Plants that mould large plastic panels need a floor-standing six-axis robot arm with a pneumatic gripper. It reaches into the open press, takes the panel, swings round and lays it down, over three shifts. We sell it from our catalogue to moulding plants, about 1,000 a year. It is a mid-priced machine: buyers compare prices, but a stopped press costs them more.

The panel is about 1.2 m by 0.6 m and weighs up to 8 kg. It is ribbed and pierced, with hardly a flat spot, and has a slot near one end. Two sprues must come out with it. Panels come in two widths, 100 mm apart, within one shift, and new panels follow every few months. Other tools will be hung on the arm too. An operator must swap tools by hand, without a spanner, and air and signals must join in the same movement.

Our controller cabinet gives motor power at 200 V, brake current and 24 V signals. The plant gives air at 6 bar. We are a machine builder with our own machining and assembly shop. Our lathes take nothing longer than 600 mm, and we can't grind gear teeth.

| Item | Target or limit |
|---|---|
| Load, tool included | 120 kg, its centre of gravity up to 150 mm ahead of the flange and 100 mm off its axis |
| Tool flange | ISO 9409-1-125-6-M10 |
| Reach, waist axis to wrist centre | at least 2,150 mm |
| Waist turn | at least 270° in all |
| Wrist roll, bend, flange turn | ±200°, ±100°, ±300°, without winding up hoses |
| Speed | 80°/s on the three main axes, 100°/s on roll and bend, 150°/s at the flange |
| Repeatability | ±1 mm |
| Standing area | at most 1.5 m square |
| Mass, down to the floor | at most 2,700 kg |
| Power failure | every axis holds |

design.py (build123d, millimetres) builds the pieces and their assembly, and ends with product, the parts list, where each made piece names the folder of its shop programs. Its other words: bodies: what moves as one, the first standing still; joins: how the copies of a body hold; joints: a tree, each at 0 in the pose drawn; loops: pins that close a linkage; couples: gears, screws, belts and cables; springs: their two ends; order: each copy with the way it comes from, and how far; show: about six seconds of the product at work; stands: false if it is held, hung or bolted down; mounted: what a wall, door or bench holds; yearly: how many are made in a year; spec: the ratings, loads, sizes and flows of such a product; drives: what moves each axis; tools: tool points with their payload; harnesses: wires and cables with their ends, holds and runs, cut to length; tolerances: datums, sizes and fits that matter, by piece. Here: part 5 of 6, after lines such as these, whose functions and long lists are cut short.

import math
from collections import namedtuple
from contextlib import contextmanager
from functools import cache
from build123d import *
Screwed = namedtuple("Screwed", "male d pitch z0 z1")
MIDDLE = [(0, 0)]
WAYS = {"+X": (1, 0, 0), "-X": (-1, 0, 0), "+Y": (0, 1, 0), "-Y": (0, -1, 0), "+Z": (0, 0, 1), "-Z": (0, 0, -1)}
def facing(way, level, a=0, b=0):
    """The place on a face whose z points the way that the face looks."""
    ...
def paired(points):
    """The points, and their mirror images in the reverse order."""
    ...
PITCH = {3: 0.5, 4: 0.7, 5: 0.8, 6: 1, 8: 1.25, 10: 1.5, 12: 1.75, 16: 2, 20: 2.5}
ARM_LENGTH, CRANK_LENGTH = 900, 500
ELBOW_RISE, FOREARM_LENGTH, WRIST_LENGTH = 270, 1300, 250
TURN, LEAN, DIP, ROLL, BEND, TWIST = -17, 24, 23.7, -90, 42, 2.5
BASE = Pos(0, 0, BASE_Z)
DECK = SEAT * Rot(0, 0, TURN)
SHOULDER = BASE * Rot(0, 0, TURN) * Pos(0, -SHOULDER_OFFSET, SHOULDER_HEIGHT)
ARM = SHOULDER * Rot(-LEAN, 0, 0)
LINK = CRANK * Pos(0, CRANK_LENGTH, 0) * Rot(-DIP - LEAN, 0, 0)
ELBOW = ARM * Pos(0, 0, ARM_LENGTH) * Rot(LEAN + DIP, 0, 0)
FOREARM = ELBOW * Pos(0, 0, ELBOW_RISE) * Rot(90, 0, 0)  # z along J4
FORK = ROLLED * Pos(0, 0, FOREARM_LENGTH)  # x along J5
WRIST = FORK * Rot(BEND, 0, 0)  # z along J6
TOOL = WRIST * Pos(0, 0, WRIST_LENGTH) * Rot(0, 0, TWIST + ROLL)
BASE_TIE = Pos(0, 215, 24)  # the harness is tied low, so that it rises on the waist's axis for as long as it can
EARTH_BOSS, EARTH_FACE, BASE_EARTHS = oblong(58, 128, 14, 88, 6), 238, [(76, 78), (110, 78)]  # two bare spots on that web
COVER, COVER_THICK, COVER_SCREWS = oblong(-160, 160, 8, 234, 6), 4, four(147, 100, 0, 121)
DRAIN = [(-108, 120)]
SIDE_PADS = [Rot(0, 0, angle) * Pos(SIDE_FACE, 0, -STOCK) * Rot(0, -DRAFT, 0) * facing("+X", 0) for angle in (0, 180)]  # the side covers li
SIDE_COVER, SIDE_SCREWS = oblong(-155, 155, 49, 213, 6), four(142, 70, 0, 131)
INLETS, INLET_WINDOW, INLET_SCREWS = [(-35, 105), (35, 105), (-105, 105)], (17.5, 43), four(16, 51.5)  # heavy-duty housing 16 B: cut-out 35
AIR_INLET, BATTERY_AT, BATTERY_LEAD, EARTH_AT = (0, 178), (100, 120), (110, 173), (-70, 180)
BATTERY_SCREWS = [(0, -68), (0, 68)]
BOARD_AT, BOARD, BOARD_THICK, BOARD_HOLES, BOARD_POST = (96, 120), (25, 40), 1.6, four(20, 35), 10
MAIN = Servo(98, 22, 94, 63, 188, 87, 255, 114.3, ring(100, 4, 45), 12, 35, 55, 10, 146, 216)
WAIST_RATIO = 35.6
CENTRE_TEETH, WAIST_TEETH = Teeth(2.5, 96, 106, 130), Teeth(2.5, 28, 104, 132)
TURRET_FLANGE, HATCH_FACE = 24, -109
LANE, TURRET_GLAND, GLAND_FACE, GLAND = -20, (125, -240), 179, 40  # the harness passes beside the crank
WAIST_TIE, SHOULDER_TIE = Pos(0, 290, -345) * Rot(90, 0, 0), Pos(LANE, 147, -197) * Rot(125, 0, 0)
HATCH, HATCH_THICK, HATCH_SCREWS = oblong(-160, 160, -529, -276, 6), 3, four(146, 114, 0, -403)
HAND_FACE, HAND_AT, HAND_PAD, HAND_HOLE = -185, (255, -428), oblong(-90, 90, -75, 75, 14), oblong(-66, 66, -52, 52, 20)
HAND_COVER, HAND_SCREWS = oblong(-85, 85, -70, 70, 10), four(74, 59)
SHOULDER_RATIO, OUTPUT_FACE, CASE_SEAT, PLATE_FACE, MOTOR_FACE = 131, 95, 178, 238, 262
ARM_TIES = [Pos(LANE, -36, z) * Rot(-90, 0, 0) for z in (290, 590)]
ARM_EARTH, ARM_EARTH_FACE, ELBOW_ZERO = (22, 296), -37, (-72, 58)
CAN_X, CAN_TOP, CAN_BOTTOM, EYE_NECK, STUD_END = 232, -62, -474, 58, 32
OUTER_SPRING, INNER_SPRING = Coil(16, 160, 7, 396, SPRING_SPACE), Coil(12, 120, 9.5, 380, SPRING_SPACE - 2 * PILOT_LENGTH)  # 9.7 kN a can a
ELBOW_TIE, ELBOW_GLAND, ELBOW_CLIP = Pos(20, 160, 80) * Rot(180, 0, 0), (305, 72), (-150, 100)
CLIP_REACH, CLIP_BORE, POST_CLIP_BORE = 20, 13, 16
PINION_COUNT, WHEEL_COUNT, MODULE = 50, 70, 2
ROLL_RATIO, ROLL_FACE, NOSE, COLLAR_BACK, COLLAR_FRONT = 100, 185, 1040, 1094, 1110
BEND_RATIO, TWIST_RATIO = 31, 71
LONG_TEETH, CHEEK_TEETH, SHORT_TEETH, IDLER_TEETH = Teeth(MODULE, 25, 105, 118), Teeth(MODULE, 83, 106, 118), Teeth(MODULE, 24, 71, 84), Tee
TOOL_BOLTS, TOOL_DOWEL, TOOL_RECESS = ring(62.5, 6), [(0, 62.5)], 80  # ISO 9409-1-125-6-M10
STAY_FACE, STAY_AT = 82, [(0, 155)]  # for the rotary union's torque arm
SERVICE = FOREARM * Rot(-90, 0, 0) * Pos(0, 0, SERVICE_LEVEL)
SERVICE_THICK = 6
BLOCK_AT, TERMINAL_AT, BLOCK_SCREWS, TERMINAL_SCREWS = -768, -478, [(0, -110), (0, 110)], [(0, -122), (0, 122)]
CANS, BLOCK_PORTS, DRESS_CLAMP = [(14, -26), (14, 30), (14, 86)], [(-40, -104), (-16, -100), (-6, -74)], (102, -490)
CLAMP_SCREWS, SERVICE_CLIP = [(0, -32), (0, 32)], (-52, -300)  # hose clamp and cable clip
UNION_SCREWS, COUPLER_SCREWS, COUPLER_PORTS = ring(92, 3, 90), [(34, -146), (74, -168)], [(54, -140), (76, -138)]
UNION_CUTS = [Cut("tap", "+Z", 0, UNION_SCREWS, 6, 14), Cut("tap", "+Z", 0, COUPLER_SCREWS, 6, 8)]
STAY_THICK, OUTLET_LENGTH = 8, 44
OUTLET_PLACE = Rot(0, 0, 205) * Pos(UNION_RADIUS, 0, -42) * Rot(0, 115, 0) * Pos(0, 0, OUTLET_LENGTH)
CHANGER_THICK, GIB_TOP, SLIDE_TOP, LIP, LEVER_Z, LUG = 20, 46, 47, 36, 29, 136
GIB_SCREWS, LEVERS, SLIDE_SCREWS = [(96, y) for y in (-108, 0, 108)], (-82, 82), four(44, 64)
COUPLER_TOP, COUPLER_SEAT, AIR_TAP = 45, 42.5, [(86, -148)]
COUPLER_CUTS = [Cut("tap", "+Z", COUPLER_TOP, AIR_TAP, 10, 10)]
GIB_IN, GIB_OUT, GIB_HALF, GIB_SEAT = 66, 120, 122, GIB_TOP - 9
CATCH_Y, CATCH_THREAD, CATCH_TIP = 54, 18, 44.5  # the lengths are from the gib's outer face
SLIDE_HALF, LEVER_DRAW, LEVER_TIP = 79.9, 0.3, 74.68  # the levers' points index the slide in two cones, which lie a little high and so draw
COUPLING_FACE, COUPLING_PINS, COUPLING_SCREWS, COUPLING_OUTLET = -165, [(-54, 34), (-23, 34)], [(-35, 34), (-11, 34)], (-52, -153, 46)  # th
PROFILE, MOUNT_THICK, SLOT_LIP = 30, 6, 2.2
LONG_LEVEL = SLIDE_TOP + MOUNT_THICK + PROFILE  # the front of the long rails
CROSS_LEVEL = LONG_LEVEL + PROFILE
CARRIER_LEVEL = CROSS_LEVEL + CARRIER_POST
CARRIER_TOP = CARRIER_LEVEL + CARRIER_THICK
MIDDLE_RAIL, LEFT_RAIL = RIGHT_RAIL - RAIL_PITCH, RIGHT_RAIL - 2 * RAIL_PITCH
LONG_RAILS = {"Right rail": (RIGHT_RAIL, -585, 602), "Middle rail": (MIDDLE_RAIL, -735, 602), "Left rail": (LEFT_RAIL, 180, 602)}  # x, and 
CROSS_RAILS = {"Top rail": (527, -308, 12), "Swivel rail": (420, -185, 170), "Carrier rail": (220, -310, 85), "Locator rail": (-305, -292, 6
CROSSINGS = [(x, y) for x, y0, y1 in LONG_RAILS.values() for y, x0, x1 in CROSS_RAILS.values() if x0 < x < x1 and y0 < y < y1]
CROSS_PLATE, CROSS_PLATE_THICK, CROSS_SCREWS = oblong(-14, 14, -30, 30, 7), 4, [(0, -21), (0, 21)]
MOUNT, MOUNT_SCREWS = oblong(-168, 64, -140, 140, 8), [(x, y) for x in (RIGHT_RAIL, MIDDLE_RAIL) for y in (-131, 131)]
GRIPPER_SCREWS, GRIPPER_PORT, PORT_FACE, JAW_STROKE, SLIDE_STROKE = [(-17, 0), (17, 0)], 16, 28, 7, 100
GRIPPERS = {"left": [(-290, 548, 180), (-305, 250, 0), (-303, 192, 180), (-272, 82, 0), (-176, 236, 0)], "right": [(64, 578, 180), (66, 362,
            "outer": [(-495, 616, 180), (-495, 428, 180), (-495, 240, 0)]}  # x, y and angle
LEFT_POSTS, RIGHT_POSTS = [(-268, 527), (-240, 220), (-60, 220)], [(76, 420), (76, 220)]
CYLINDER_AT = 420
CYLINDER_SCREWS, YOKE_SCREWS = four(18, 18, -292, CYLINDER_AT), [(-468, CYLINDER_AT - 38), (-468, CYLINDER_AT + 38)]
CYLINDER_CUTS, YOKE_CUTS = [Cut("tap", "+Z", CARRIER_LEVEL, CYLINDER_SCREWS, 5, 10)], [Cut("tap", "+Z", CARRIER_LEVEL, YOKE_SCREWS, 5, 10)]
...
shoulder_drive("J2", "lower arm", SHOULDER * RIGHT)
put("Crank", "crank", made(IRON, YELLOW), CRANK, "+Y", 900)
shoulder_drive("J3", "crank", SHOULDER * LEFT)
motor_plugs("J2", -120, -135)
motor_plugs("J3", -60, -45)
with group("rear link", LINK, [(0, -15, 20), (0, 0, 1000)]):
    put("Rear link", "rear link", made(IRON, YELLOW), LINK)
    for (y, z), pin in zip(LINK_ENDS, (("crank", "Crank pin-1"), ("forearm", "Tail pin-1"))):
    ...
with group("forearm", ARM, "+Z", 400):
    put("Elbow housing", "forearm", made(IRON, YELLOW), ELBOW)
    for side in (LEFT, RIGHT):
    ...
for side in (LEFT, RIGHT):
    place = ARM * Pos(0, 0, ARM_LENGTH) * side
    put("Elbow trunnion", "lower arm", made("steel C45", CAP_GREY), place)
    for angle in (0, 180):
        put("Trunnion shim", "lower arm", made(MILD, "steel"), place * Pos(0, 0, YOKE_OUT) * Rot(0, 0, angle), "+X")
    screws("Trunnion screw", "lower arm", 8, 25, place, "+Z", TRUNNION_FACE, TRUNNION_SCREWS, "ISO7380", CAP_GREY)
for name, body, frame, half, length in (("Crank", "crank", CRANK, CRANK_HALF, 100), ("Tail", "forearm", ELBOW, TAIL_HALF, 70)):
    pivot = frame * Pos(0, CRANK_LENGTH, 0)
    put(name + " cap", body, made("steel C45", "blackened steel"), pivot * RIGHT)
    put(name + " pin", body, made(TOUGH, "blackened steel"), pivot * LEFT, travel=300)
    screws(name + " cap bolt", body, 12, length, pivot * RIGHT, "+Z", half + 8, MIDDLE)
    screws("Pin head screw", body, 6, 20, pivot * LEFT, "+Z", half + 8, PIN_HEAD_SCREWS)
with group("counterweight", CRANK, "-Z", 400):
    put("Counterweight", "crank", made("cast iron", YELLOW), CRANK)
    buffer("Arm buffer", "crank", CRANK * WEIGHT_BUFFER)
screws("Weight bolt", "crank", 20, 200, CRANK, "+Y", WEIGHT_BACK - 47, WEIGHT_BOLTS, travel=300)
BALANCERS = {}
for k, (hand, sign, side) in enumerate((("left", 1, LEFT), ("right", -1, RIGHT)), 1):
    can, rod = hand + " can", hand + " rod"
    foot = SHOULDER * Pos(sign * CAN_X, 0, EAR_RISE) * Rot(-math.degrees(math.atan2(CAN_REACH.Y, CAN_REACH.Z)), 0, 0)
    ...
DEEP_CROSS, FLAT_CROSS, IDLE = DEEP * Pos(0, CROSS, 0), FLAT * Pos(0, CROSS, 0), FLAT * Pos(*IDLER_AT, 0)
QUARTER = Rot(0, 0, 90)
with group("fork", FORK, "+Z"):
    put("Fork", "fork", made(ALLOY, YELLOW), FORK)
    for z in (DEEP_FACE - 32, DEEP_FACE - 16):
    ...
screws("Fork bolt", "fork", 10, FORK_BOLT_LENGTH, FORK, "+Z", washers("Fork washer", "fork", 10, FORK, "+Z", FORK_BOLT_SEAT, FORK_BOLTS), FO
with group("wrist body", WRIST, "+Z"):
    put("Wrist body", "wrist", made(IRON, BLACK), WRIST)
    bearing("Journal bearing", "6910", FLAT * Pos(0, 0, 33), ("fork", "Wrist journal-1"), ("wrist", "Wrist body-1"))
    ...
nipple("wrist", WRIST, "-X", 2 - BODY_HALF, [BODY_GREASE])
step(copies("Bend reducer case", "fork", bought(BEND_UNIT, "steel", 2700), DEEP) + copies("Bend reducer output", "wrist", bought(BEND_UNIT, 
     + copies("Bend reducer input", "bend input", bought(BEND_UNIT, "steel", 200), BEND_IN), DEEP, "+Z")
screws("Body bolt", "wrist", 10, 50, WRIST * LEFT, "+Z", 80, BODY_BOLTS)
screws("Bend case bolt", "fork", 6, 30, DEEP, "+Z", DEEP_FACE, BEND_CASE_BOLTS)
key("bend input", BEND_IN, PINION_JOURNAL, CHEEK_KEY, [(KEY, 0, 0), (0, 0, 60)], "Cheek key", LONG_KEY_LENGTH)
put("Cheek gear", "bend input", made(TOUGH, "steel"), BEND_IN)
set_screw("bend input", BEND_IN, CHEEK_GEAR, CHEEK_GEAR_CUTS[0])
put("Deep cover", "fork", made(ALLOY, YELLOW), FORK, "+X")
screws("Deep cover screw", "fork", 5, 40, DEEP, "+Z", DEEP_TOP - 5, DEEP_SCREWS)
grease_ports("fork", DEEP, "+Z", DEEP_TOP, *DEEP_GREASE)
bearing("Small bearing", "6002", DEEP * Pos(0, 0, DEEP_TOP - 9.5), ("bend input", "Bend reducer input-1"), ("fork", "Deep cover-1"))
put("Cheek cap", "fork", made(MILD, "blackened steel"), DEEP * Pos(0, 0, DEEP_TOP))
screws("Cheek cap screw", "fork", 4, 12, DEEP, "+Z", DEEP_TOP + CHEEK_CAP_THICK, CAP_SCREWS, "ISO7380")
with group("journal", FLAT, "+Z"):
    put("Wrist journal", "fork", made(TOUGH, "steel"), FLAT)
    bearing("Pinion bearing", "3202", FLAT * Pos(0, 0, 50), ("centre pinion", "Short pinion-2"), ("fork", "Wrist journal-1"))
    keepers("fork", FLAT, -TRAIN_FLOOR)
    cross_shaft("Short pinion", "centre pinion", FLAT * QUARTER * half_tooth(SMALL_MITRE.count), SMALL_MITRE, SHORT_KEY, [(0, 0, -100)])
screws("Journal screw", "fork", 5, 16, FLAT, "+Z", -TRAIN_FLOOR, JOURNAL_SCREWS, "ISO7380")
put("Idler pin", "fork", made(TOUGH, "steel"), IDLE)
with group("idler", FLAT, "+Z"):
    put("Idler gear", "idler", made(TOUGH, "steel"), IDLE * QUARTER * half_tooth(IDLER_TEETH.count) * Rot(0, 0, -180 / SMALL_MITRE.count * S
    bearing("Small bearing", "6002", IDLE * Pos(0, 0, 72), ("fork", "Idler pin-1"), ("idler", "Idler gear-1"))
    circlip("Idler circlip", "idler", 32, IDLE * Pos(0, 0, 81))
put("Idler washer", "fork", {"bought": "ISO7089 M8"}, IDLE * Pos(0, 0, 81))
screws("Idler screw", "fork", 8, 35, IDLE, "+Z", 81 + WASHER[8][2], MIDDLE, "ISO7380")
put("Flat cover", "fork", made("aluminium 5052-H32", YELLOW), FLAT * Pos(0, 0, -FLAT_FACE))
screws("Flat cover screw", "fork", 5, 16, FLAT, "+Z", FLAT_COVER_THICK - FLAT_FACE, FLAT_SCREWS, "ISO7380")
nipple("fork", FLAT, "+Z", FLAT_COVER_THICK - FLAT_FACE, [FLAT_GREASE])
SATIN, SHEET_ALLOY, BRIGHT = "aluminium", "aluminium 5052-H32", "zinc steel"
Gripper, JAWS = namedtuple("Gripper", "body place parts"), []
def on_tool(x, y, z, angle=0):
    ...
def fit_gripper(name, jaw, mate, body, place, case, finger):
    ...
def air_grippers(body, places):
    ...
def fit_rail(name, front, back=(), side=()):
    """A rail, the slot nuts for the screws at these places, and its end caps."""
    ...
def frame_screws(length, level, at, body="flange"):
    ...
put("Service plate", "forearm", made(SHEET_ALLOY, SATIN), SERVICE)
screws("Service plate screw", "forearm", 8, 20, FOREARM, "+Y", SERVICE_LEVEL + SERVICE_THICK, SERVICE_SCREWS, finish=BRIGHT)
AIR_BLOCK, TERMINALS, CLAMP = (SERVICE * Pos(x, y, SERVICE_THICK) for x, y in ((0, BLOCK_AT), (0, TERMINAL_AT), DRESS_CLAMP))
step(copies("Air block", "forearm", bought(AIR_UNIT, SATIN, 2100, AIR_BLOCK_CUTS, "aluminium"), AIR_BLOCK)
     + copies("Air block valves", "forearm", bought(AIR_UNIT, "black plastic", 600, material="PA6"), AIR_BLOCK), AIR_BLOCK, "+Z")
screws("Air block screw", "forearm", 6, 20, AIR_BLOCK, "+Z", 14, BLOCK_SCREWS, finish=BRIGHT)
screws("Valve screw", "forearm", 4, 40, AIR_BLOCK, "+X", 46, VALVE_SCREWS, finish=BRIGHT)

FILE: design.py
step(copies("Filter can", "forearm", bought("air filter cartridge 54x116, M16", BLACK, 260, material="aluminium", threads=threads(Screwed(True, 16, PITCH[16], 0, -10))),
            *[AIR_BLOCK * Pos(x, y, 44) for x, y in CANS]), AIR_BLOCK, "+Z")
put("Terminal strip", "forearm", bought("terminal strip on DIN rail 35, 12 ways, 24 V", "#e4e2dc plastic", 620, material="PA6"), TERMINALS)
screws("Service screw", "forearm", 6, 12, TERMINALS, "+Z", 6, TERMINAL_SCREWS, finish=BRIGHT)
put("Hose clamp", "forearm", bought("flanged bundle clamp 25", "black plastic", 30, material="PA6"), CLAMP)
screws("Service screw", "forearm", 6, 12, CLAMP, "+Z", 6, CLAMP_SCREWS, finish=BRIGHT)

put("Cable clip", "forearm", PIECES["Cable clip"], SERVICE * Pos(*SERVICE_CLIP, SERVICE_THICK) * QUARTER)
screws("Clip screw", "forearm", 6, 8, SERVICE, "+Z", SERVICE_THICK + 2, [SERVICE_CLIP], finish=BRIGHT)

# Connector panel and covers, once the harness is in
BOARD_PLACE = PANEL * facing("-Z", -BOARD_POST, *BOARD_AT)
with group("panel", PANEL, "+Z"):
    put("Connector panel", "base", made(MILD, GREY), PANEL)
    for a, b in INLETS:
        put("Panel socket", "base", bought("heavy-duty bulkhead socket, size 16 B, with keyed crimp modules", "#8b8d8e paint", 260, material="aluminium"), PANEL * Pos(a, b, COVER_THICK))
        screws("Panel screw", "base", 4, 10, PANEL * Pos(a, b, 0), "+Z", COVER_THICK + 4, INLET_SCREWS)
    put("Air inlet", "base", bought("bulkhead air union M10, for hose 8", "brass", 35, material="brass", threads=threads(Screwed(True, 10, PITCH[10], 0, -14))), PANEL * Pos(*AIR_INLET, COVER_THICK))
    put("Inlet nut", "base", {"bought": "ISO4032 M10"}, PANEL * facing("-Z", 0, *AIR_INLET))
    screws("Earth stud", "base", 6, 16, PANEL, "+Z", COVER_THICK, [EARTH_AT], finish=BRIGHT)  # on a bare spot
    put("Earth nut", "base", {"bought": "ISO4032 M6"}, PANEL * facing("-Z", -1, *EARTH_AT))
    put("Battery box", "base", bought("battery case 6 V with four alkaline C cells, lid and leads", "black plastic", 420, material="ABS"), PANEL * Pos(*BATTERY_AT, COVER_THICK))
    screws("Panel screw", "base", 4, 10, PANEL * Pos(*BATTERY_AT, 0), "+Z", COVER_THICK + 4, BATTERY_SCREWS)
    step(copies("Board post", "base", bought("hexagon standoff M3x10", "brass", 1, material="brass", threads=threads(Screwed(True, 3, PITCH[3], 0, -4), Screwed(False, 3, PITCH[3], BOARD_POST, 3))),
                *[BOARD_PLACE * Pos(a, b, -BOARD_POST) for a, b in BOARD_HOLES]), BOARD_PLACE, "+Z")
    put("Backup board", "base", made("FR4", "green"), BOARD_PLACE)
    screws("Board screw", "base", 3, 6, BOARD_PLACE, "+Z", BOARD_THICK, BOARD_HOLES)
put("Base cover", "base", made(MILD, GREY), FRONT)
screws("Blanking plug", "base", 10, 12, FRONT, "+Z", COVER_THICK, DRAIN, "ISO7380", "zinc steel")
for side in (FRONT, PANEL):
    screws("Cover screw", "base", 6, 12, side, "+Z", COVER_THICK, COVER_SCREWS, "ISO7380")
put("Turret hatch", "turret", made(MILD, YELLOW), SHOULDER * facing("-Y", HATCH_FACE))
screws("Cover screw", "turret", 6, 12, SHOULDER, "-Y", HATCH_FACE - HATCH_THICK, HATCH_SCREWS, "ISO7380")
put("Hand cover", "turret", made(MILD, YELLOW), SHOULDER * facing("-X", HAND_FACE, *HAND_AT))
screws("Cover screw", "turret", 6, 12, PLACES["Hand cover"][0], "+Z", HATCH_THICK, HAND_SCREWS, "ISO7380")
for side in (BASE * pad for pad in SIDE_PADS):
    put("Side cover", "base", made(MILD, GREY), side)
    screws("Cover screw", "base", 6, 12, side, "+Z", COVER_THICK, SIDE_SCREWS, "ISO7380")

# Rotary union and tool changer
UNION, UNION_UNIT = WRIST * Pos(0, 0, WRIST_LENGTH), "hollow-bore rotary union with slip ring, bore 160, three air ways 10 bar and twelve circuits 24 V 5 A"
step(copies("Union stator", "wrist", bought(UNION_UNIT, "#2a2a2c paint", 1700, material="aluminium"), UNION)
     + copies("Union rotor", "flange", bought(UNION_UNIT, SATIN, 2600, UNION_CUTS, "aluminium"), TOOL), TOOL, "+Z")
screws("Stay screw", "wrist", 8, 20, WRIST, "+Y", STAY_FACE + STAY_THICK, STAY_AT, "ISO7380")
dowel("Tool dowel", "flange", 10, 24, on_tool(*TOOL_DOWEL[0], -10), "Tool flange-1")
put("Changer pilot", "flange", made("steel C45", "blackened steel"), TOOL)
put("Changer plate", "flange", made(LIGHT, SATIN), TOOL)
screws("Tool bolt", "flange", 10, 25, TOOL, "+Z", CHANGER_THICK - 11, TOOL_BOLTS)
screws("Union screw", "flange", 6, 25, TOOL, "+Z", CHANGER_THICK - 7, UNION_SCREWS)
put("Changer gib", "flange", made(LIGHT, SATIN), on_tool(0, 0, 0, 180))
put("Clamp gib", "flange", made(LIGHT, SATIN), TOOL)
screws("Gib screw", "flange", 8, 35, TOOL, "+Z", GIB_SEAT, paired(GIB_SCREWS), finish=BRIGHT)
put("Multi coupling", "flange", bought("multi-coupling for air and 24 V signals, robot half with sealed spigots and plug in its base", SATIN, 520, COUPLER_CUTS, "aluminium"), TOOL)
screws("Coupling screw", "flange", 6, 50, TOOL, "+Z", COUPLER_SEAT, COUPLER_SCREWS)
put("Air tap", "flange", bought("self-sealing quick air coupling M10", "brass", 50, material="brass", threads=threads(Screwed(True, 10, PITCH[10], 0, -8))), on_tool(*AIR_TAP[0], COUPLER_TOP))

# Gripper
with group("gripper", TOOL, "+Y", 900):
    put("Mounting plate", "flange", made(SHEET_ALLOY, SATIN), on_tool(0, 0, SLIDE_TOP))
    put("Tool slide", "flange", made(LIGHT, SATIN), TOOL, "-Z")
    screws("Slide screw", "flange", 8, 20, TOOL, "+Z", SLIDE_TOP + MOUNT_THICK, SLIDE_SCREWS)
    CROSS_BOLTS = [(x + a, y + b) for x, y in CROSSINGS for a, b in CROSS_SCREWS]
    for name in LONG_RAILS:
        fit_rail(name, CROSS_BOLTS + MANIFOLD_SCREWS + BOX_SCREWS, MOUNT_SCREWS, DUCT_SCREWS + HUB_SCREWS if name == "Middle rail" else ())
    screws("Frame screw M5x12", "flange", 5, 12, TOOL, "-Z", SLIDE_TOP, MOUNT_SCREWS, finish=BRIGHT)
    put("Tool coupling", "flange", bought("multi-coupling for air and 24 V signals, tool half with leads", SATIN, 150, material="aluminium"), TOOL, "-Y")
    screws("Tool coupling screw", "flange", 6, 45, TOOL, "-Y", COUPLING_FACE + 7, COUPLING_SCREWS)
    DUCT_PLACE = TOOL * facing("-X", MIDDLE_RAIL - PROFILE / 2, 0, LONG_LEVEL - PROFILE / 2) * QUARTER
    put("Wiring duct", "flange", bought("slotted wiring duct 28x48", "#77787a plastic", 160, material="PVC"), DUCT_PLACE, "+X")
    screws("Frame screw M5x10", "flange", 5, 10, DUCT_PLACE, "+Z", 2, [(0, y) for y in DUCT_SCREWS], finish=BRIGHT)
    put("Sensor hub", "flange", bought("IO-Link sensor hub, 24 V, 20 inputs on spring terminals, with multiple cable entries", "#77787a plastic", 150, material="PA6"), DUCT_PLACE)
    screws("Frame screw M5x12", "flange", 5, 12, DUCT_PLACE, "+Z", 4, [(0, y) for y in HUB_SCREWS], finish=BRIGHT)
    for name in CROSS_RAILS:
        fit_rail(name, LEFT_POSTS + RIGHT_POSTS + THROTTLE_SCREWS + BRACKET_SCREWS + [holder.screw for holder in HOLDERS])
    step(copies("Cross plate", "flange", made("structural steel S355", BRIGHT), *[on_tool(x, y, CROSS_LEVEL) for x, y in CROSSINGS]), TOOL, "+Z")
    frame_screws(40, CROSS_LEVEL + CROSS_PLATE_THICK, CROSS_BOLTS)
    for name, (screw, half, banks) in MANIFOLDS.items():
        put(name, "flange", bought(f"twin air manifold, 2 x {sum(bank.pairs for bank in banks.values())} push-in ports", "#1f3c78 paint", 6 * half, material="aluminium"), on_tool(*screw, LONG_LEVEL))
    frame_screws(25, LONG_LEVEL + 18, MANIFOLD_SCREWS)
    put("Throttle block", "flange", bought("twin flow control block with push-in fittings", SATIN, 190, material="aluminium"), on_tool(0, 0, CROSS_LEVEL))
    frame_screws(25, CROSS_LEVEL + 18, THROTTLE_SCREWS)
    VALVES = on_tool(0, 0, LONG_LEVEL)
    put("Valve box", "flange", bought("enclosure 186x198x52", "#5d6062 plastic", 330, BOX_CUTS, "PC"), VALVES)
    frame_screws(12, LONG_LEVEL + 5, BOX_SCREWS)
    put("Valve island", "flange", bought("valve island, eight 5/2 valves, 24 V 1 W each, 6 bar", "#4f9ccb plastic", 900, material="PA6"), VALVES)
    screws("Island screw", "flange", 4, 14, VALVES, "+Z", 14, ISLAND_SCREWS, finish=BRIGHT)
    put("Valve box lid", "flange", bought("clear enclosure lid 186x198x14", "clear", 160, material="PC"), VALVES * Pos(0, 0, BOX_HEIGHT))
    screws("Lid screw", "flange", 4, 25, VALVES, "+Z", BOX_HEIGHT + LID_HEIGHT, LID_SCREWS, finish=BRIGHT)
    with group("swivel", TOOL, "+Z"):
        put("Swivel bracket", "flange", made(SHEET_ALLOY, "#d3b9ad paint"), on_tool(0, 0, CROSS_LEVEL))
        SWIVEL_UNIT = "pneumatic rotary actuator, 90 degrees, 2 N m at 6 bar, with two 24 V switches"
        step(copies("Swivel unit", "flange", bought(SWIVEL_UNIT, SATIN, 450, SWIVEL_CUTS, "aluminium"), TOOL)
             + copies("Swivel table", "swivel", bought(SWIVEL_UNIT, SATIN, 60, TABLE_CUTS, "aluminium"), on_tool(*SWIVEL_AT, CROSS_LEVEL)), TOOL, "+Y")
        frame_screws(16, CROSS_LEVEL + BRACKET_THICK, SWIVEL_SCREWS)
        step(copies("Speed controller", "flange", bought("speed controller M5 with push-in fitting for tube 6", "brass", 14, material="brass", threads=threads(Screwed(True, 5, PITCH[5], 0, -5))),
                    *[TOOL * place for place in CONTROLLERS]), TOOL, "+X", 60)
    frame_screws(16, CROSS_LEVEL + BRACKET_THICK, BRACKET_SCREWS)
    TABLE = on_tool(*SWIVEL_AT, CROSS_LEVEL + TABLE_TOP)
    BAR_PLACE = TABLE * Pos(0, 0, QUADRANT_THICK + BAR_POST.outside[-1][1])
    put("Swivel quadrant", "swivel", made(SHEET_ALLOY, SATIN), TABLE)
    step(copies("Bar post", "swivel", made(LIGHT, SATIN), *[TABLE * Pos(x, y, QUADRANT_THICK) for x, y in BAR_SCREWS]), TOOL, "+Z")
    put("Turn bar", "swivel", made("acetal (POM)", "white plastic"), BAR_PLACE)
    screws("Bar screw", "swivel", 5, 60, BAR_PLACE, "+Z", BAR_SEAT, BAR_SCREWS)
    step(copies("Carrier post", "flange", made(LIGHT, SATIN), *[on_tool(x, y, CROSS_LEVEL) for x, y in LEFT_POSTS + RIGHT_POSTS]), TOOL, "+Z")
    with group("left carrier", TOOL, "+Z"):
        put("Left carrier", "flange", made(SHEET_ALLOY, SATIN), on_tool(0, 0, CARRIER_LEVEL))
        SLIDE_UNIT = "guided pneumatic cylinder, bore 25, stroke 100, 6 bar, with two 24 V switches"
        step(copies("Guided cylinder", "flange", bought(SLIDE_UNIT, SATIN, 1000, CYLINDER_CUTS, "aluminium"), TOOL)
             + copies("Cylinder yoke", "outrigger", bought(SLIDE_UNIT, "steel", 650, YOKE_CUTS), TOOL), TOOL, "-Z")
        frame_screws(16, CARRIER_TOP, CYLINDER_SCREWS)
    put("Right carrier", "flange", made(SHEET_ALLOY, SATIN), on_tool(0, 0, CARRIER_LEVEL))
    frame_screws(25, CARRIER_TOP, LEFT_POSTS + RIGHT_POSTS)
    put("Outer carrier", "outrigger", made(SHEET_ALLOY, SATIN), on_tool(0, 0, CARRIER_LEVEL))
    frame_screws(16, CARRIER_TOP, YOKE_SCREWS, "outrigger")
    for row, places in GRIPPERS.items():
        air_grippers("outrigger" if row == "outer" else "flange", [on_tool(x, y, CARRIER_TOP, angle) for x, y, angle in places])
    ARMS = [on_tool(*holder.screw, CROSS_LEVEL + HOLDER / 2, holder.angle) for holder in HOLDERS]
    CLAMPS = [arm * Pos(0, HOLDER_NOSE, 0) * Rot(0, 90 - 90 * holder.side, 0) for arm, holder in zip(ARMS, HOLDERS)]
    HEADS = [on_tool(*holder.screw, holder.level, holder.angle) * Pos(holder.side * STEM_AT[0], HOLDER_NOSE + STEM_AT[1], 0) * Rot(0, 0, holder.turn) for holder in HOLDERS]
    for k, (arm, clamp, head) in enumerate(zip(ARMS, CLAMPS, HEADS), 1):
        with group(f"holder {k}", TOOL, "+Z"):
            put("Holder arm", "flange", made("aluminium 6063-T6", SATIN, threads=tapped(HOLDER_CUTS)), arm * facing("+Y", 0))
            put("Stem clamp", "flange", made(LIGHT, SATIN), clamp, "+Y")
            screws("Frame screw M5x30", "flange", 5, 30, clamp, "+Y", CLAMP_LENGTH - 6, MIDDLE, finish=BRIGHT)
            put("Holder stem", "flange", made(LIGHT, SATIN, threads=threads(*STEM.threads)), head)
            screws("Set screw M5x10", "flange", 5, 10, clamp, "-X", STEM_AT[0] - STEM.outside[1][0] / 2 - 10, [(STEM_AT[1], 0)], "ISO4026")
        frame_screws(25, CROSS_LEVEL + HOLDER, [HOLDERS[k - 1].screw])
    put("Part sensor", "flange", bought("photoelectric sensor 24 V with lead and M8 mount", "black plastic", 30, HEAD_CUTS, "ABS"), HEADS[0])
    step(copies("Locator block", "flange", made("acetal (POM)", "white plastic", threads=tapped(HEAD_CUTS)), *HEADS[1:4]), TOOL, "+Z")
    HEAD_UNIT = "pneumatic sprue gripper cylinder with two jaws on rack and pinion, bore 16, stroke 14, 6 bar, with M8 mount, push-in fittings and built-in 24 V jaw switch"
    for head in HEADS[4:]:
        fit_gripper("Head gripper", "Head jaw", "Notched jaw", "flange", head * Rot(0, 0, 180), bought(HEAD_UNIT, "white plastic", 80, HEAD_CUTS, "acetal (POM)"), bought(HEAD_UNIT, BRIGHT, 22))
step(copies("Clamp lever", "flange", bought("adjustable clamping lever M10x63", "#d9381e plastic", 110, threads=threads(Screwed(True, 10, PITCH[10], 63, 0))),
            *[TOOL * facing("+X", LEVER_TIP, y, LEVER_Z) * Rot(0, 0, -90) for y in LEVERS]), TOOL, "+X")
put("Slide catch", "flange", bought("indexing plunger M10 with knob, extended pin 5 and stroke 5", "blackened steel", 40, threads=threads(Screwed(True, 10, PITCH[10], 0, -CATCH_THREAD))),
    TOOL * facing("-X", -GIB_OUT, CATCH_Y, LEVER_Z))


# ---- Axes, linkage and gear trains
JOINTS, COUPLES, DRIVES, LOOPS, SPRINGS = [], [], [], [], []


def joint(name, on, moves, frame, way, span=None, kind="hinge", **more):
    JOINTS.append({"name": name, "type": kind, "on": on, "moves": moves, "at": point(frame), "axis": heading(frame, way), **({"range": span} if span else {}), **more})


def servo_axis(name, on, moves, frame, way, limits, stands, rated, peak, speed, turns_with=None, **more):
    joint(name, on, moves, frame, way, [round(limit - stands, 1) for limit in limits], **more)
    DRIVES.append({"joint": name, "by": MOTORS[name]["parts"], "rated": rated, "peak": peak, "speed": speed, "brake": True, **({"with": turns_with} if turns_with else {})})


def geared(body, on, frame, way, drive, ratio, between, **more):
    joint(body, on, body, frame, way)
    COUPLES.append({"follows": body, "drive": drive, "ratio": ratio, "between": between, **more})


def loop(between, frame):
    LOOPS.append({"between": between, "at": point(frame), "axis": heading(frame, "+X")})


servo_axis("J1", "base", "turret", DECK, "+Z", (-150, 150), TURN, 3100, 7800, 90)
# The linkage lets J2 and J3 have their whole ranges only together: the controller limits the angle between arm and crank,
# and "after" gives one place of the other axis at which each runs from end to end without the gripper
servo_axis("J2", "turret", "lower arm", SHOULDER, "+X", (-50, 65), -LEAN, 3400, 9300, 90, after={"J3": -20})
servo_axis("J3", "turret", "crank", SHOULDER, "+X", (-30, 100), DIP, 3400, 9300, 90, after={"J2": 62})
joint("elbow", "lower arm", "forearm", ELBOW, "+X")
joint("link", "crank", "rear link", LINK, "+X")
loop(["rear link", "forearm"], ELBOW * Pos(0, CRANK_LENGTH, 0))
servo_axis("J4", "forearm", "fork", FOREARM * Pos(0, 0, NOSE), "+Z", (-240, 240), ROLL, 600, 1400, 120)
servo_axis("J5", "fork", "wrist", FORK, "+X", (-120, 120), BEND, 600, 1400, 120, "J4")
servo_axis("J6", "wrist", "flange", TOOL, "+Z", (-360, 360), TWIST + ROLL, 300, 700, 180, "J5")

for k, (hand, (foot, head)) in enumerate(BALANCERS.items(), 1):
    can, rod = hand + " can", hand + " rod"
    joint(can, "lower arm", can, head, "+X")
    joint(rod, can, rod, head * Pos(0, 0, CAN_BOTTOM), "-Z", [-25, 130], "slide")
    loop([rod, "turret"], foot)
    for name, spring in (("Outer spring", OUTER_SPRING), ("Inner spring", INNER_SPRING)):
        seat = PLACES[name][k - 1]
        SPRINGS.append({"copy": f"{name}-{k}", "from": [can, point(seat)], "to": [rod, point(seat, z=spring.fitted)]})

geared("centre gear", "turret", DECK, "+Z", "J1", -WAIST_RATIO, ["Waist reducer input-1", "Waist reducer output-1"], unit=True)
geared("J1 rotor", "turret", MOTORS["J1"]["place"], "+Z", "centre gear", -CENTRE_TEETH.count / WAIST_TEETH.count, ["Waist pinion-1", "Centre gear-1"])
for k, axis in enumerate(("J2", "J3"), 1):
    geared(axis + " rotor", "turret", SHOULDER, "+X", axis, SHOULDER_RATIO, [f"Shoulder reducer input-{k}", f"Shoulder reducer output-{k}"], unit=True)
# The wrist is a differential: bend shaft and twist shaft also turn with J4, the centre pinion also with J5, and the controller
# turns the motors of J5 and J6 to suit. A couple has one driver and "with" one joint, so each names its main one
geared("roll gear", "forearm", FOREARM, "+Z", "J4", -ROLL_RATIO, ["Roll reducer input-1", "Roll reducer output-1"], unit=True)
geared("bend input", "fork", FORK, "+X", "J5", BEND_RATIO, ["Bend reducer input-1", "Bend reducer output-1"], unit=True)
geared("long pinion", "fork", DEEP_CROSS, "+Z", "bend input", -CHEEK_TEETH.count / LONG_TEETH.count, ["Long pinion-1", "Cheek gear-1"])
geared("bend shaft", "forearm", FOREARM, "+Z", "long pinion", 1, ["Shaft bevel-1", "Large bevel-1"])
geared("twist input", "wrist", WRIST, "+Z", "J6", TWIST_RATIO, ["Twist reducer input-1", "Twist reducer output-1"], unit=True)
geared("centre pinion", "fork", FORK, "+X", "twist input", 1, ["Small bevel-4", "Small bevel-3"])
geared("idler", "fork", IDLE, "-Z", "centre pinion", -SHORT_TEETH.count / IDLER_TEETH.count, ["Idler gear-1", "Short pinion-2"])
geared("root pinion", "fork", FLAT_CROSS, "-Z", "idler", -IDLER_TEETH.count / SHORT_TEETH.count, ["Short pinion-1", "Idler gear-1"])
geared("twist shaft", "forearm", FOREARM, "+Z", "root pinion", -1, ["Small bevel-1", "Small bevel-2"])
for axis, drive, name in (("J4", "roll gear", "Roll"), ("J5", "bend shaft", "Bend"), ("J6", "twist shaft", "Twist")):
    geared(axis + " rotor", "forearm", MOTORS[axis]["place"], "-Z", drive, -WHEEL_COUNT / PINION_COUNT, [name + " pinion-1", name + " gear-1"])

joint("outrigger", "flange", "outrigger", on_tool(-340, CYLINDER_AT, CARRIER_LEVEL - 17), "+X", [0, SLIDE_STROKE], "slide")
DRIVES.append({"joint": "outrigger", "by": ["Guided cylinder-1", "Cylinder yoke-1"], "rated": 240, "peak": 290, "speed": 300})
joint("swivel", "flange", "swivel", on_tool(*SWIVEL_AT, CROSS_LEVEL), "+Z", [0, 90])
DRIVES.append({"joint": "swivel", "by": ["Swivel unit-1", "Swivel table-1"], "rated": 2, "peak": 2, "speed": 180})
for k, (body, place, (case, jaw, mate)) in enumerate(JAWS, 1):
    guide = place * Pos(0, 0, (GRIPPER_TOP if case.startswith("Air") else HEAD_TOP) - 5)
    joint(f"jaw {k}", body, f"jaw {k}", guide * Pos(0, JAW_IN, 0), "-Y", [0, JAW_STROKE], "slide")
    joint(f"mate {k}", body, f"mate {k}", guide * Pos(0, -JAW_IN, 0), "+Y", [0, JAW_STROKE], "slide")
    COUPLES.append({"follows": f"mate {k}", "drive": f"jaw {k}", "ratio": 1, "between": [mate, jaw], "unit": True})
    DRIVES.append({"joint": f"jaw {k}", "by": [case, jaw], "rated": 100, "peak": 120, "speed": 150})  # the piston's force, which both jaws share


def jaws(stroke):
    return {f"jaw {k + 1}": stroke for k in range(len(JAWS))}


# ---- Wiring. The controller stands in its own cabinet, and the cables end at the base's three sockets, whose frames have four places for modules:
#   power: three modules of 4 poles, 40 A, 6 mm2, one for each of J1 to J3; the frame's two earth terminals are 13 and 14
#   wrist power: three modules of 8 poles, 16 A, 400 V, each for one wrist motor with its brake, and for one brake of J1 to J3
#   signal: four modules of 17 poles, 10 A, 2.5 mm2, of which 60 are used
# Supply rails, all from the controller but the last:
#   200 V three-phase from one servo amplifier for each axis, 23 A on J1 to J3 and 6 A on J4 to J6: both power sockets, "power" wires of each motor
#   90 V DC, 0.4 A from the brake output of each axis, in the same sleeve or cable; the stop circuit opens the servo contactor and drops the brakes
#   5 V, 0.3 A and two data pairs from the axis board to each encoder: signal socket, "coder" cable of each motor
#   earth from the power socket's leading earth contact to the base and to the panel, from the base to the lower arm,
#   and with each motor's wires to its frame, which is bolted on bare metal of the turret or the forearm; the fuses are in the controller
#   24 V, 1 A and the tool's inputs and outputs: signal socket, terminal strip, shut-off valve, dress pack, rotary union, multi-coupling, valve island, part sensor and sensor hub;
#   the hub reads a switch on each gripper and at both ends of slide and swivel, and sends each one's state on one core
#   6 V, 2 mA from the battery box through the backup board to each encoder, which keeps its count of turns
# Air at 6 bar: base inlet, air block, dress pack, rotary union, multi-coupling, valve island, manifolds, grippers.
def end(on, by, frame, way, *at, **more):
    return {"on": on, "by": by, "at": point(frame, *at), "out": heading(frame, way), **more}


def hold(frame, way, *at, **how):
    return {**how, "at": point(frame, *at), "along": heading(frame, way)}


def run(start, finish, frame=None, *through, **more):
    return {"via": [start, CUT_LENGTHS.get(f"{start} > {finish}", 0), *[point(frame, *p) for p in through], finish], **more}


def sleeved(*way):
    return run(*way, cover="sleeve")


def hose(colour, d, start, finish, count=1):
    return [{"kind": f"{colour} PU hose", "d": d, "from": start, "to": finish} for _ in range(count)]


def pinned(cores, first, last=1):
    """Cores of (net, colour, amps) on pins in a row, from the pin first at one end and last at the other."""
    return [[net, str(first + n), str(last + n), colour, load] for n, (net, colour, load) in enumerate(cores)]


def tool_cable(colour, start, finish, nets, first=1):
    return {"kind": f"{len(nets)}x0.25 {colour} robot cable", "from": start, "to": finish,
            "cores": [[net, str(first + TOOL_NETS.index(net)), str(1 + TOOL_NETS.index(net)), CORE_COLOURS[k], 1 if net.endswith("V") else 0.05] for k, net in enumerate(nets)]}


CUT_LENGTHS = {
    "power > base": 240, "signal > base": 240, "air > base": 275, "backup > base": 290, "base > waist": 810, "waist > J1 power": 550, "waist > J1 coder": 495,
    "waist > J3 gland": 310, "J3 gland > J3 power": 250, "J3 gland > J3 coder": 335, "waist > J2 gland": 310, "J2 gland > J2 power": 250, "J2 gland > J2 coder": 335,
    "waist > shoulder": 215, "shoulder > arm foot": 565, "arm foot > arm head": 310, "arm head > elbow": 560, "elbow > elbow gland": 225, "elbow gland > J6 power": 400,
    "elbow gland > J6 coder": 395, "elbow gland > post": 515, "post > J4 power": 155, "post > J4 coder": 195, "post > J5 fork": 274,
    "J5 fork > J5 power": 168, "J5 fork > J5 coder": 147,
    "elbow gland > elbow clip": 545, "elbow clip > forearm clip": 415, "forearm clip > terminals": 305, "forearm clip > air block": 460, "cells > board": 95, "base > earth": 300, "wrist power > base": 260,
    "strip > coil": 65, "swivel valve > Right tubes fork": 425, "port 1 > clamp": 610, "port 2 > clamp": 585, "port 3 > clamp": 565, "tool terminals > clamp": 295,
    "clamp > union": 1400, "Right tubes > Right tubes fork": 175, "Right tubes fork > gripper 6": 325, "Right tubes fork > gripper 7": 170, "Right tubes fork > gripper 8": 190,
    "Right tubes fork > gripper 9": 320, "Right tubes fork > swivel fork": 148, "swivel fork > swivel 1": 140, "swivel fork > swivel 2": 120,

    "Left tubes > Left tubes fork": 65, "Left tubes fork > gripper 1": 395, "Left tubes fork > gripper 2": 250,
    "Left tubes fork > gripper 3": 175, "Left tubes fork > gripper 4": 155, "Left tubes fork > gripper 5": 235, "Outer tubes > Outer tubes fork": 365,
    "Outer tubes fork > gripper 10": 310, "Outer tubes fork > gripper 11": 115, "Outer tubes fork > gripper 12": 165, "Bottom tubes > Bottom tubes fork": 62,
    "Bottom tubes fork > gripper 13": 250, "Bottom tubes fork > gripper 14": 325, "Right feed > user": 300, "Left feed > user": 155, "Bottom feed > user": 400,
    "Slide out > user": 185, "Slide in > user": 255, "coupling > tool fork": 180, "tool fork > island": 62, "sensor > tool fork": 235, "base > base earth": 290,
    "base > base bond": 300, "arm foot > arm earth": 140, "slide valve > slide fork": 320, "slide fork > lane 1": 95, "slide fork > lane 2": 100,
    "hub supply > tool fork": 165, "carrier > duct middle": 235, "Gripper switch-3 > duct middle": 305, "Gripper switch-4 > duct middle": 190, "left rail > duct head": 225,
    "middle rail > duct head": 180, "Gripper switch-2 > duct head": 255, "Gripper switch-5 > duct head": 240, "Slide switch-1 > duct head": 185,
    "Slide switch-2 > duct head": 120, "top rail > middle rail": 165, "Gripper switch-1 > middle rail": 220, "Gripper switch-6 > top rail": 225,
    "Gripper switch-7 > top rail": 250, "Swivel switch-1 > top rail": 240, "Swivel switch-2 > top rail": 305, "outrigger > left rail": 320,
    "Gripper switch-10 > outrigger": 270, "Gripper switch-11 > outrigger": 145, "Gripper switch-12 > outrigger": 305, "Gripper switch-8 > carrier": 195,
    "Gripper switch-9 > carrier": 170, "hub foot > hub": 115, "Gripper switch-13 > hub foot": 310, "Gripper switch-14 > hub foot": 380, "duct head > duct middle": 254,
    "duct middle > hub": 268,
}
CORE_COLOURS = ["brown", "blue", "white", "green", "yellow", "grey", "pink", "red", "black", "violet", "orange", "white-blue"]
TOOL_NETS = ["+24V", "tool 0V", "part present", "air on", *[f"valve {n}" for n in range(1, 8)], "switch data"]
TRUNK, BRANCH = 19, 12.5  # the harness's radius below the turret, where it lies loose, and above it
BODY_HARNESS = {
    "name": "Arm", "after": "Cable clip-2",
    "ends": {"power": end("Connector panel-1", "heavy-duty 14", PANEL, "-Z", *INLETS[0], -6, drawn="Panel socket-1", amps=40, mm2=6, keyed="coding pins"),
             "wrist power": end("Connector panel-1", "heavy-duty 24", PANEL, "-Z", *INLETS[2], -6, drawn="Panel socket-3", amps=16, mm2=4, keyed="coding pins"),
             "signal": end("Connector panel-1", "heavy-duty 68", PANEL, "-Z", *INLETS[1], -6, drawn="Panel socket-2", amps=10, mm2=2.5, keyed="coding pins"),
             "air": end("Air inlet-1", "fitting", PANEL, "-Z", *AIR_INLET, -10), "backup": {"board": "Backup board-1", "ref": "J2"},
             "earth": end("Earth stud-1", "ring M6", PANEL, "-Y", *EARTH_AT, 0, row=heading(PANEL, "-Z")),
             **{name: end(f"Earth screw-{k}", "ring M6", BASE, "+Z", x, EARTH_FACE, z, row=heading(BASE, "+Y")) for k, name, (x, z) in zip((1, 2), ("base earth", "base bond"), BASE_EARTHS)},
             "arm earth": end("Earth screw-3", "ring M6", ARM, "+Z", ARM_EARTH[0], ARM_EARTH_FACE, ARM_EARTH[1], row=heading(ARM, "+Y")),
             "terminals": end("Terminal strip-1", "pluggable 5.08 12", TERMINALS, "-X", -44, -50, 20, row=heading(SERVICE, "-Y")), "air block": end("Air block-1", "fitting", AIR_BLOCK, "-X", -14, 70, 15),
             **{f"{axis} {use}": unit[use] for axis, unit in MOTORS.items() for use in ("power", "coder")}},
    "holds": {"base": hold(BASE * BASE_TIE, "-Y", 0, 0, TRUNK, tie="Base-1"), "waist": hold(SHOULDER * WAIST_TIE, "+Y", 0, 0, TRUNK, tie="Turret-1"),
              "J3 gland": hold(PLACES["Turret gland"][0], "+Z", by="Turret gland-1"), "J2 gland": hold(PLACES["Turret gland"][1], "+Z", by="Turret gland-2"),
              "shoulder": hold(SHOULDER * SHOULDER_TIE, "+Y", 0, 0, BRANCH, tie="Turret-1"),
              **{name: hold(ARM * place, "-Y", 0, 0, BRANCH, tie="Lower arm-1") for name, place in zip(("arm foot", "arm head"), ARM_TIES)},
              "elbow": hold(ELBOW * ELBOW_TIE, "-Y", 0, 0, BRANCH, tie="Elbow housing-1"), "elbow gland": hold(PLACES["Elbow gland"][0], "+Z", by="Elbow gland-1"),
              "post": hold(PLACES["Post clip"][0], "-X", 0, CLIP_REACH, POST_CLIP_BORE / 2 + 3, by="Post clip-1"),
              "J5 fork": hold(ELBOW, (0.88, 0.3, -0.37), 70, 288, 465),
              **{name: hold(PLACES["Cable clip"][k], way, 0, CLIP_REACH, CLIP_BORE / 2 + 3, by=f"Cable clip-{k + 1}") for k, (name, way) in enumerate((("elbow clip", "+X"), ("forearm clip", "-X")))}},
    "runs": [sleeved("power", "base"), sleeved("wrist power", "base"), run("base", "earth", PANEL, (-45, 50, -90), (-70, 62, -40), (-70, 115, -14)), sleeved("signal", "base"), run("air", "base"), run("backup", "base"),
             *[run("base", name, BASE, (30, 290, 60), (x - 15, 275, 140), (x, EARTH_FACE, 135)) for name, (x, z) in zip(("base earth", "base bond"), BASE_EARTHS)],
             run("arm foot", "arm earth", ARM, (-12, -22, 345), (12, -26, 352)),
             run("base", "waist", BASE, (0, 90, 45), (0, 18, 85), (0, 0, 160), (0, 0, 260), (0, 0, 440)),
             sleeved("waist", "J1 power", SHOULDER, (50, 255, -290), (128, 170, -310), (132, 10, -400), (100, -62, -414)),
             run("waist", "J1 coder", SHOULDER, (-50, 255, -290), (-122, 170, -315), (-122, 20, -344), (-90, -36, -344)),
             *[part for axis, s in (("J3", 1), ("J2", -1)) for part in (
                 sleeved("waist", f"{axis} gland", SHOULDER, (s * 22, 232, -280), (s * 80, 145, -245)),
                 sleeved(f"{axis} gland", f"{axis} power", SHOULDER, (s * 270, 105, -225)), run(f"{axis} gland", f"{axis} coder", SHOULDER, (s * 290, 118, -222), (s * 400, 70, -165)))],
             sleeved("waist", "shoulder"), sleeved("shoulder", "arm foot", SHOULDER, (LANE, 15, 10)), sleeved("arm foot", "arm head"),
             sleeved("arm head", "elbow", ARM, (-8, -45, 800), (5, -25, 920)), sleeved("elbow", "elbow gland", ELBOW, (-10, 270, 72)),
             run("elbow gland", "J6 power", ELBOW, (-230, 290, 130), (-275, 255, 250)), run("elbow gland", "J6 coder", ELBOW, (-230, 310, 130), (-275, 317, 250)),
             sleeved("elbow gland", "post", ELBOW, (-215, 250, 120), (-235, 155, 250)),
             run("post", "J4 power", ELBOW, (-85, 150, 460)), run("post", "J4 coder", ELBOW, (-108, 160, 425), (-130, 210, 440), (-130, 250, 450)),
             sleeved("post", "J5 fork", ELBOW, (-90, 148, 434), (-55, 180, 466), (-20, 225, 477), (25, 265, 476)),
             run("J5 fork", "J5 power", ELBOW, (120, 278, 445), (155, 243, 424)), run("J5 fork", "J5 coder", ELBOW, (140, 304, 434)),
             run("elbow gland", "elbow clip", ELBOW, (-185, 250, 95), (-160, 40, 115)), run("elbow clip", "forearm clip", ELBOW, (-130, -235, 145), (-135, -245, 270), (-95, -250, 360)),
             run("forearm clip", "terminals", SERVICE, (-110, -420, 22), (-125, -500, 26)), run("forearm clip", "air block", SERVICE, (-85, -500, 4), (-85, -650, 16))],
    "wires": [["PE", start, finish, "6 mm2 flex green-yellow"] for start, finish in (("power.13", "base earth.1"), ("power.14", "earth.1"), ("base bond.1", "arm earth.1"))],
    "cables": [*[tool_cable("black", "signal", "terminals", nets, 49) for nets in (TOOL_NETS[:6], TOOL_NETS[6:])], *hose("black", 8, "air", "air block"),
               {"kind": "12x0.25 cable", "from": "backup", "to": "signal",
                "cores": [[net, str(k + pin), str(8 * k + 7 + pin // 7), CORE_COLOURS[k + pin - 1], 0.01] for k in range(6) for net, pin in (("+6V", 1), ("0V", 7))]}]}
# The trunk has no sleeve where it rises along J1, so that each wire and cable twists by itself: 150 degrees each way over 810 of free length, of which 550 lie on the axis.
# The cables are thin torsion cables, and the main motors have loose fine-stranded wires, whose fluoropolymer coat lets 6 mm2 carry 23 A inside the bundle.
for k, (axis, unit) in enumerate(MOTORS.items()):
    windings = [*[(f"{axis} {phase}", colour, 23 if unit["servo"] is MAIN else 6) for phase, colour in zip("UVW", ("brown", "black", "grey"))], ("PE", "green-yellow", 0)]
    brake = [(f"{axis} brake +", "red", 0.4), (f"{axis} brake -", "blue", 0.4)]
    nets = [f"{axis} {net}" for net in ("SD", "SD inverse", "REQ", "REQ inverse")] + ["+5V", "0V", "+6V", "0V"]
    data = zip(nets, CORE_COLOURS, [0.02] * 4 + [0.3, 0.3, 0.01, 0.01])
    if unit["servo"] is MAIN:
        BODY_HARNESS["wires"] += [[net, f"power.{first}", f"{axis} power.{last}", f"6 mm2 flex PTFE 600 V {colour}", load] for net, first, last, colour, load in pinned(windings, 4 * k + 1)]
        size, cores = "2x0.5", pinned(brake, 8 * k + 7, 5)
    else:
        size, cores = "6x0.75", pinned(windings + brake, 8 * (k - 3) + 1)
    BODY_HARNESS["cables"] += [{"kind": f"{size} PTFE 600 V robot cable", "from": "wrist power", "to": f"{axis} power", "cores": cores},
                               {"kind": "8x0.2 screened twisted-pair robot cable", "from": "signal", "to": f"{axis} coder", "cores": pinned(data, 8 * k + 1)}]

BATTERY_HARNESS = {
    "name": "Battery", "after": "Backup board-1",
    "ends": {"cells": end("Battery box-1", "lead", PANEL, "-Z", *BATTERY_LEAD, COVER_THICK, row=heading(PANEL, "+X"), pitch=2.5), "board": {"board": "Backup board-1", "ref": "J1"}},
    "runs": [run("cells", "board", PANEL, (BATTERY_LEAD[0], 162, -45))],
    "wires": [["BATT", "cells.1", "board.1", "AWG24 red", 0.01], ["0V", "cells.2", "board.2", "AWG24 black", 0.01]]}

SHUT_OFF_LEAD = {
    "name": "Shut-off lead",
    "ends": {"strip": end("Terminal strip-1", "ferrule", TERMINALS, "-Y", 22, -114, 40, row=heading(SERVICE, "+X"), pitch=5),
             "coil": end("Air block valves-1", "lead", AIR_BLOCK, "+Y", 32, 118, 18, row=heading(SERVICE, "+X"), pitch=2.5)},
    "runs": [run("strip", "coil")],
    "wires": [["air on", "strip.1", "coil.1", "AWG22 yellow", 0.1], ["tool 0V", "strip.2", "coil.2", "AWG22 blue", 0.1]]}

# The loop ends on the rotary union's stator, and so follows J4 and J5 only; air and signals pass J6 inside the union, into the coupling on its rotor.
# One of the three hoses feeds this gripper, one the brass tap, and the coupling's third port shuts itself.
DRESS_PACK = {
    "name": "Dress pack",
    "ends": {**{f"port {k + 1}": end("Air block-1", "fitting", AIR_BLOCK, "+Z", *p, 66) for k, p in enumerate(BLOCK_PORTS)},
             "tool terminals": end("Terminal strip-1", "pluggable 5.08 12", TERMINALS, "+Z", 0, 75, 70, row=heading(SERVICE, "-Y")),
             "union": end("Union stator-1", "mould", UNION * OUTLET_PLACE, "+Z")},
    "holds": {"clamp": hold(CLAMP, "-Z", 0, 0, 12, by="Hose clamp-1")},
    "runs": [*[run(f"port {k + 1}", "clamp", SERVICE, (x + 15, y - 735, 165), (30 + 6 * k, -730, 215 - 10 * k), (80, -560, 150 - 6 * k)) for k, (x, y) in enumerate(BLOCK_PORTS)],
             run("tool terminals", "clamp", SERVICE, (30, -410, 150), (90, -480, 120)),
             run("clamp", "union", SERVICE, (112, -548, -165), (145, -695, -312), (205, -905, -452), (290, -1120, -490), (340, -1290, -420), cover="black spiral")],
    "cables": [tool_cable("blue", "tool terminals", "union", TOOL_NETS), *[line for k in range(3) for line in hose("yellow", 10, f"port {k + 1}", "union")]]}


def port(line):
    """The manifold's copy, and the way and the middle of the ports that a line is plugged into."""
    name, screw, bank = next((name, screw, banks[line]) for name, (screw, half, banks) in MANIFOLDS.items() if line in banks)
    return name + "-1", bank.way, *point(Pos(*screw, LONG_LEVEL) * facing(bank.way, bank.level, *bank.at), z=PORT_RISE)


def air_lines(name, fork, lead, branches):
    """A spiral-wrapped trunk from a manifold's ports to a fork, and a twin tube from there to each user."""
    manifold, *place = port(name)
    return {"name": name, "ends": {name: end(manifold, "fitting", TOOL, *place, after=manifold), **{user: AIR_USERS[user] for user in branches}}, "holds": {name + " fork": fork},
            "runs": [run(name, name + " fork", TOOL, *lead, cover="white spiral"), *[run(name + " fork", user, TOOL, *through) for user, through in branches.items()]],
            "cables": [line for user in branches for line in hose("blue", 4, name, user, 2)]}


def air_link(name, start, finish, *through, colour="blue", d=4, count=2):
    return {"name": name, **({"after": start[0]} if start[0] == "Valve island-1" else {}), "ends": {name: end(start[0], "fitting", TOOL, *start[1:]), "user": end(finish[0], "fitting", TOOL, *finish[1:])},
            "runs": [run(name, "user", TOOL, *through)], "cables": hose(colour, d, name, "user", count)}


AIR_USERS = {**{f"gripper {k}": end(parts[0], "fitting", place, "+Y", 0, PORT_FACE, GRIPPER_PORT) for k, (body, place, parts) in enumerate(JAWS, 1)},
             **{f"swivel {k}": end(f"Speed controller-{k}", "fitting", TOOL * place, "+Z", 0, 0, CONTROLLER_LENGTH) for k, place in enumerate(CONTROLLERS, 1)}}
# Each of the three manifolds, the slide and the swivel has a 5/2 valve of its own; three valves are spare, and two of these are wired.
# Each port takes one tube, and none is left open. The tubes of one row of ports are drawn to its middle
RIGHT_TUBES = air_lines("Right tubes", hold(TOOL, "+Z", 135, 285, 150), [(85, 275, 96)],
                        {"gripper 6": [(118, 340, 205), (95, 420, 175), (68, 500, 150)], "gripper 7": [(108, 275, 195), (72, 290, 165)], "gripper 8": [(105, 280, 200), (55, 255, 165)],
                         "gripper 9": [(90, 272, 215), (5, 225, 185), (-12, 165, 152)]})
RIGHT_TUBES["ends"] |= {"swivel valve": end("Valve island-1", "fitting", TOOL, "+Y", -62, 16, 109, after="Valve island-1"), **{name: AIR_USERS[name] for name in ("swivel 1", "swivel 2")}}
RIGHT_TUBES["holds"]["swivel fork"] = hold(TOOL, (0.7, 0.62, -0.35), 206, 366, 132)
RIGHT_TUBES["runs"] += [run("swivel valve", "Right tubes fork", TOOL, (-52, 100, 104), (10, 150, 100), (105, 190, 95), (135, 250, 92)),
                        run("Right tubes fork", "swivel fork", TOOL, (146, 303, 178), (176, 340, 156), cover="white spiral"),
                        run("swivel fork", "swivel 1", TOOL, (245, 402, 114), (259, 432, 101), (246, 450, 95)), run("swivel fork", "swivel 2", TOOL, (238, 385, 117), (251, 405, 103), (240, 419, 95))]
RIGHT_TUBES["cables"] += hose("blue", 6, "swivel valve", "swivel 1") + hose("blue", 6, "swivel valve", "swivel 2")
TOOL_LINES = [
    RIGHT_TUBES,
    air_lines("Left tubes", hold(TOOL, (-0.6, 0, 0.8), -205, 175, 165), [],
              {"gripper 1": [(-250, 230, 200), (-270, 340, 170), (-288, 460, 150)], "gripper 2": [(-250, 230, 188), (-268, 305, 165), (-295, 318, 150)], "gripper 3": [(-250, 150, 195), (-288, 128, 165)],
               "gripper 4": [(-240, 178, 195), (-268, 155, 165)], "gripper 5": [(-228, 230, 195), (-215, 295, 170), (-188, 305, 152)]}),
    air_lines("Outer tubes", hold(TOOL, "+Y", -468, 300, CARRIER_TOP + 6, tie="Outer carrier-1"), [(-330, 165, 92), (-420, 180, 135), (-455, 240, 150)],
              {"gripper 10": [(-462, 430, 165), (-490, 540, 150)], "gripper 11": [], "gripper 12": [(-475, 345, 165), (-497, 320, 172)]}),
    air_lines("Bottom tubes", hold(TOOL, "+Z", -55, -500, 165), [],
              {"gripper 13": [(-95, -492, 198), (-165, -495, 205), (-203, -530, 220), (-206, -568, 226)], "gripper 14": [(0, -475, 195), (75, -455, 180), (75, -505, 180), (28, -558, 192)]}),
    air_link("Right feed", ("Valve island-1", "+Y", -84, 16, 109), port("Right feed"), (-82, 110, 100), (-70, 215, 55), (-65, 260, 50)),
    air_link("Left feed", ("Valve island-1", "+Y", -128, 16, 109), port("Left feed")),
    air_link("Bottom feed", ("Valve island-1", "-Y", -70, -108, 109), port("Bottom feed"), (-70, -200, 102), (-68, -305, 68), (-65, -420, 88)),
    {"name": "Slide feed", "after": "Valve island-1",  # each of the valve's two lines passes one lane of the throttle block
     "ends": {"slide valve": end("Valve island-1", "fitting", TOOL, "+Y", -106, 16, 109),
              **{f"lane {k}": end("Throttle block-1", "fitting", TOOL, "-Y", x, CYLINDER_AT - 33, CROSS_LEVEL + 9) for k, x in enumerate(THROTTLE_PORTS, 1)}},
     "holds": {"slide fork": hold(TOOL, (0, 0.8, 0.6), -92, 310, 84)},
     "runs": [run("slide valve", "slide fork", TOOL, (-106, 110, 100), (-104, 215, 60)), run("slide fork", "lane 1"), run("slide fork", "lane 2")],
     "cables": hose("blue", 4, "slide valve", "lane 1") + hose("blue", 4, "slide valve", "lane 2")},
    *[air_link(name, ("Throttle block-1", "+Y", x, CYLINDER_AT + 33, CROSS_LEVEL + 9), ("Guided cylinder-1", "+Z", -206, CYLINDER_AT + y, CARRIER_LEVEL + 10), *through, count=1)
      for name, x, y, through in (("Slide out", THROTTLE_PORTS[0], 20, [(-130, 490, 145), (-185, 460, 172)]), ("Slide in", THROTTLE_PORTS[1], -20, [(-72, 482, 145), (-125, 435, 178), (-185, 405, 178)]))],
    {"name": "Tool supply",
     "ends": {"coupling": end("Tool coupling-1", "mould", TOOL, "+Z", *COUPLING_OUTLET), "island": end("Valve island-1", "mould", TOOL, "-Y", -118, -108, 111),
              "sensor": end("Part sensor-1", "mould", HEADS[0], "+Y", 0, 9, 16), "hub supply": end("Sensor hub-1", "mould", TOOL, "+Z", DUCT_LINE, -268, LONG_LEVEL - 2)},
     "holds": {"tool fork": hold(TOOL, "+Y", -119, -170, 111)},
     "runs": [run("coupling", "tool fork", TOOL, (-50, -160, 85), (-56, -190, 107), (-88, -210, 111)), run("tool fork", "island"), run("sensor", "tool fork", TOOL, (-250, -185, 195), (-215, -185, 150), (-160, -208, 120)),
              run("hub supply", "tool fork", TOOL, (-195, -264, 104), (-150, -240, 108))],
     "cables": [tool_cable("yellow", "coupling", "island", TOOL_NETS), tool_cable("black", "island", "sensor", TOOL_NETS[:3]),
                tool_cable("black", "island", "hub supply", TOOL_NETS[:2] + TOOL_NETS[-1:]), *hose("yellow", 8, "coupling", "island")]}]

# The switches' leads gather in spiral-wrapped branches, and run down the duct to the hub.
LEAD_WAYS = {  # each switch's first hold, and its way there
    "Gripper switch-1": ("middle rail", [(-245, 552, 155), (-222, 505, 128), (-185, 490, 78)]),
    "Gripper switch-2": ("duct head", [(-255, 250, 158), (-242, 290, 125), (-238, 330, 92), (-218, 325, 68)]),
    "Gripper switch-3": ("duct middle", [(-348, 192, 145), (-305, 140, 112), (-240, 90, 72)]),
    "Gripper switch-4": ("duct middle", [(-232, 80, 150), (-236, 92, 100), (-226, 70, 70)]),
    "Gripper switch-5": ("duct head", [(-212, 245, 160), (-225, 290, 125), (-236, 330, 92), (-218, 325, 68)]),
    "Gripper switch-6": ("top rail", [(22, 578, 155), (26, 530, 125), (0, 500, 100)]),
    "Gripper switch-7": ("top rail", [(22, 385, 160), (15, 450, 125), (-10, 498, 100)]),
    "Gripper switch-8": ("carrier", [(0, 170, 150), (-25, 150, 118)]),
    "Gripper switch-9": ("carrier", [(-55, 92, 152), (-50, 118, 122), (-70, 140, 114)]),
    "Gripper switch-10": ("outrigger", [(-538, 610, 160), (-535, 500, 135), (-528, 455, 112), (-500, 445, 112)]),
    "Gripper switch-11": ("outrigger", [(-540, 432, 150), (-525, 425, 115), (-495, 445, 115)]),
    "Gripper switch-12": ("outrigger", [(-538, 236, 150), (-520, 270, 115), (-495, 380, 115)]),
    "Gripper switch-13": ("hub foot", [(-180, -675, 140), (-178, -610, 80), (-185, -520, 68)]),
    "Gripper switch-14": ("hub foot", [(-50, -665, 145), (-150, -630, 100), (-182, -580, 70)]),
    "Slide switch-1": ("duct head", [(-305, 345, 102), (-250, 335, 85), (-218, 322, 68)]),
    "Slide switch-2": ("duct head", [(-230, 348, 92), (-218, 322, 68)]),
    "Swivel switch-1": ("top rail", [(105, 476, 48), (40, 495, 85), (-5, 502, 98)]),
    "Swivel switch-2": ("top rail", [(165, 474, 42), (110, 478, 45), (40, 493, 85), (-5, 500, 98)])}
SWITCH_ENDS = {f"Gripper switch-{k}": end(parts[0], "mould", place, side + "X", *((GRIPPER_HALF * WAYS[side + "X"][0], *SWITCH_AT) if parts[0].startswith("Air") else (HEAD_HALF * WAYS[side + "X"][0], 0, GRIPPER_PORT)))
               for k, (side, (body, place, parts)) in enumerate(zip(SWITCH_SIDES, JAWS), 1)}
for name, unit, places in (("Slide switch", "Guided cylinder-1", SLIDE_SWITCHES), ("Swivel switch", "Swivel unit-1", SWIVEL_SWITCHES)):
    SWITCH_ENDS |= {f"{name}-{k}": end(unit, "mould", TOOL * place, "+Z", 0, 0, SWITCH_RISE) for k, place in enumerate(places, 1)}


def switch_leads(name, way, face, holds, trunks):
    """The two-core leads that gather at these holds, and enter one end of the hub."""
    ways = {switch: lead for switch, lead in LEAD_WAYS.items() if lead[0] in holds}
    return {"name": name, "ends": {"hub": end("Sensor hub-1", "mould", TOOL, way, DUCT_LINE, face, LONG_LEVEL - PROFILE / 2), **{switch: SWITCH_ENDS[switch] for switch in ways}},
            "holds": holds, "runs": [*trunks, *[run(switch, first, TOOL, *through) for switch, (first, through) in ways.items()]],
            "cables": [{"kind": "2x0.14 black robot cable", "d": SWITCH_LEAD, "from": "hub", "to": switch, "cores": pinned([("+24V", "brown", 0.005), (switch, "blue", 0.005)], 2 * k + 1)}
                       for k, switch in enumerate(ways)]}
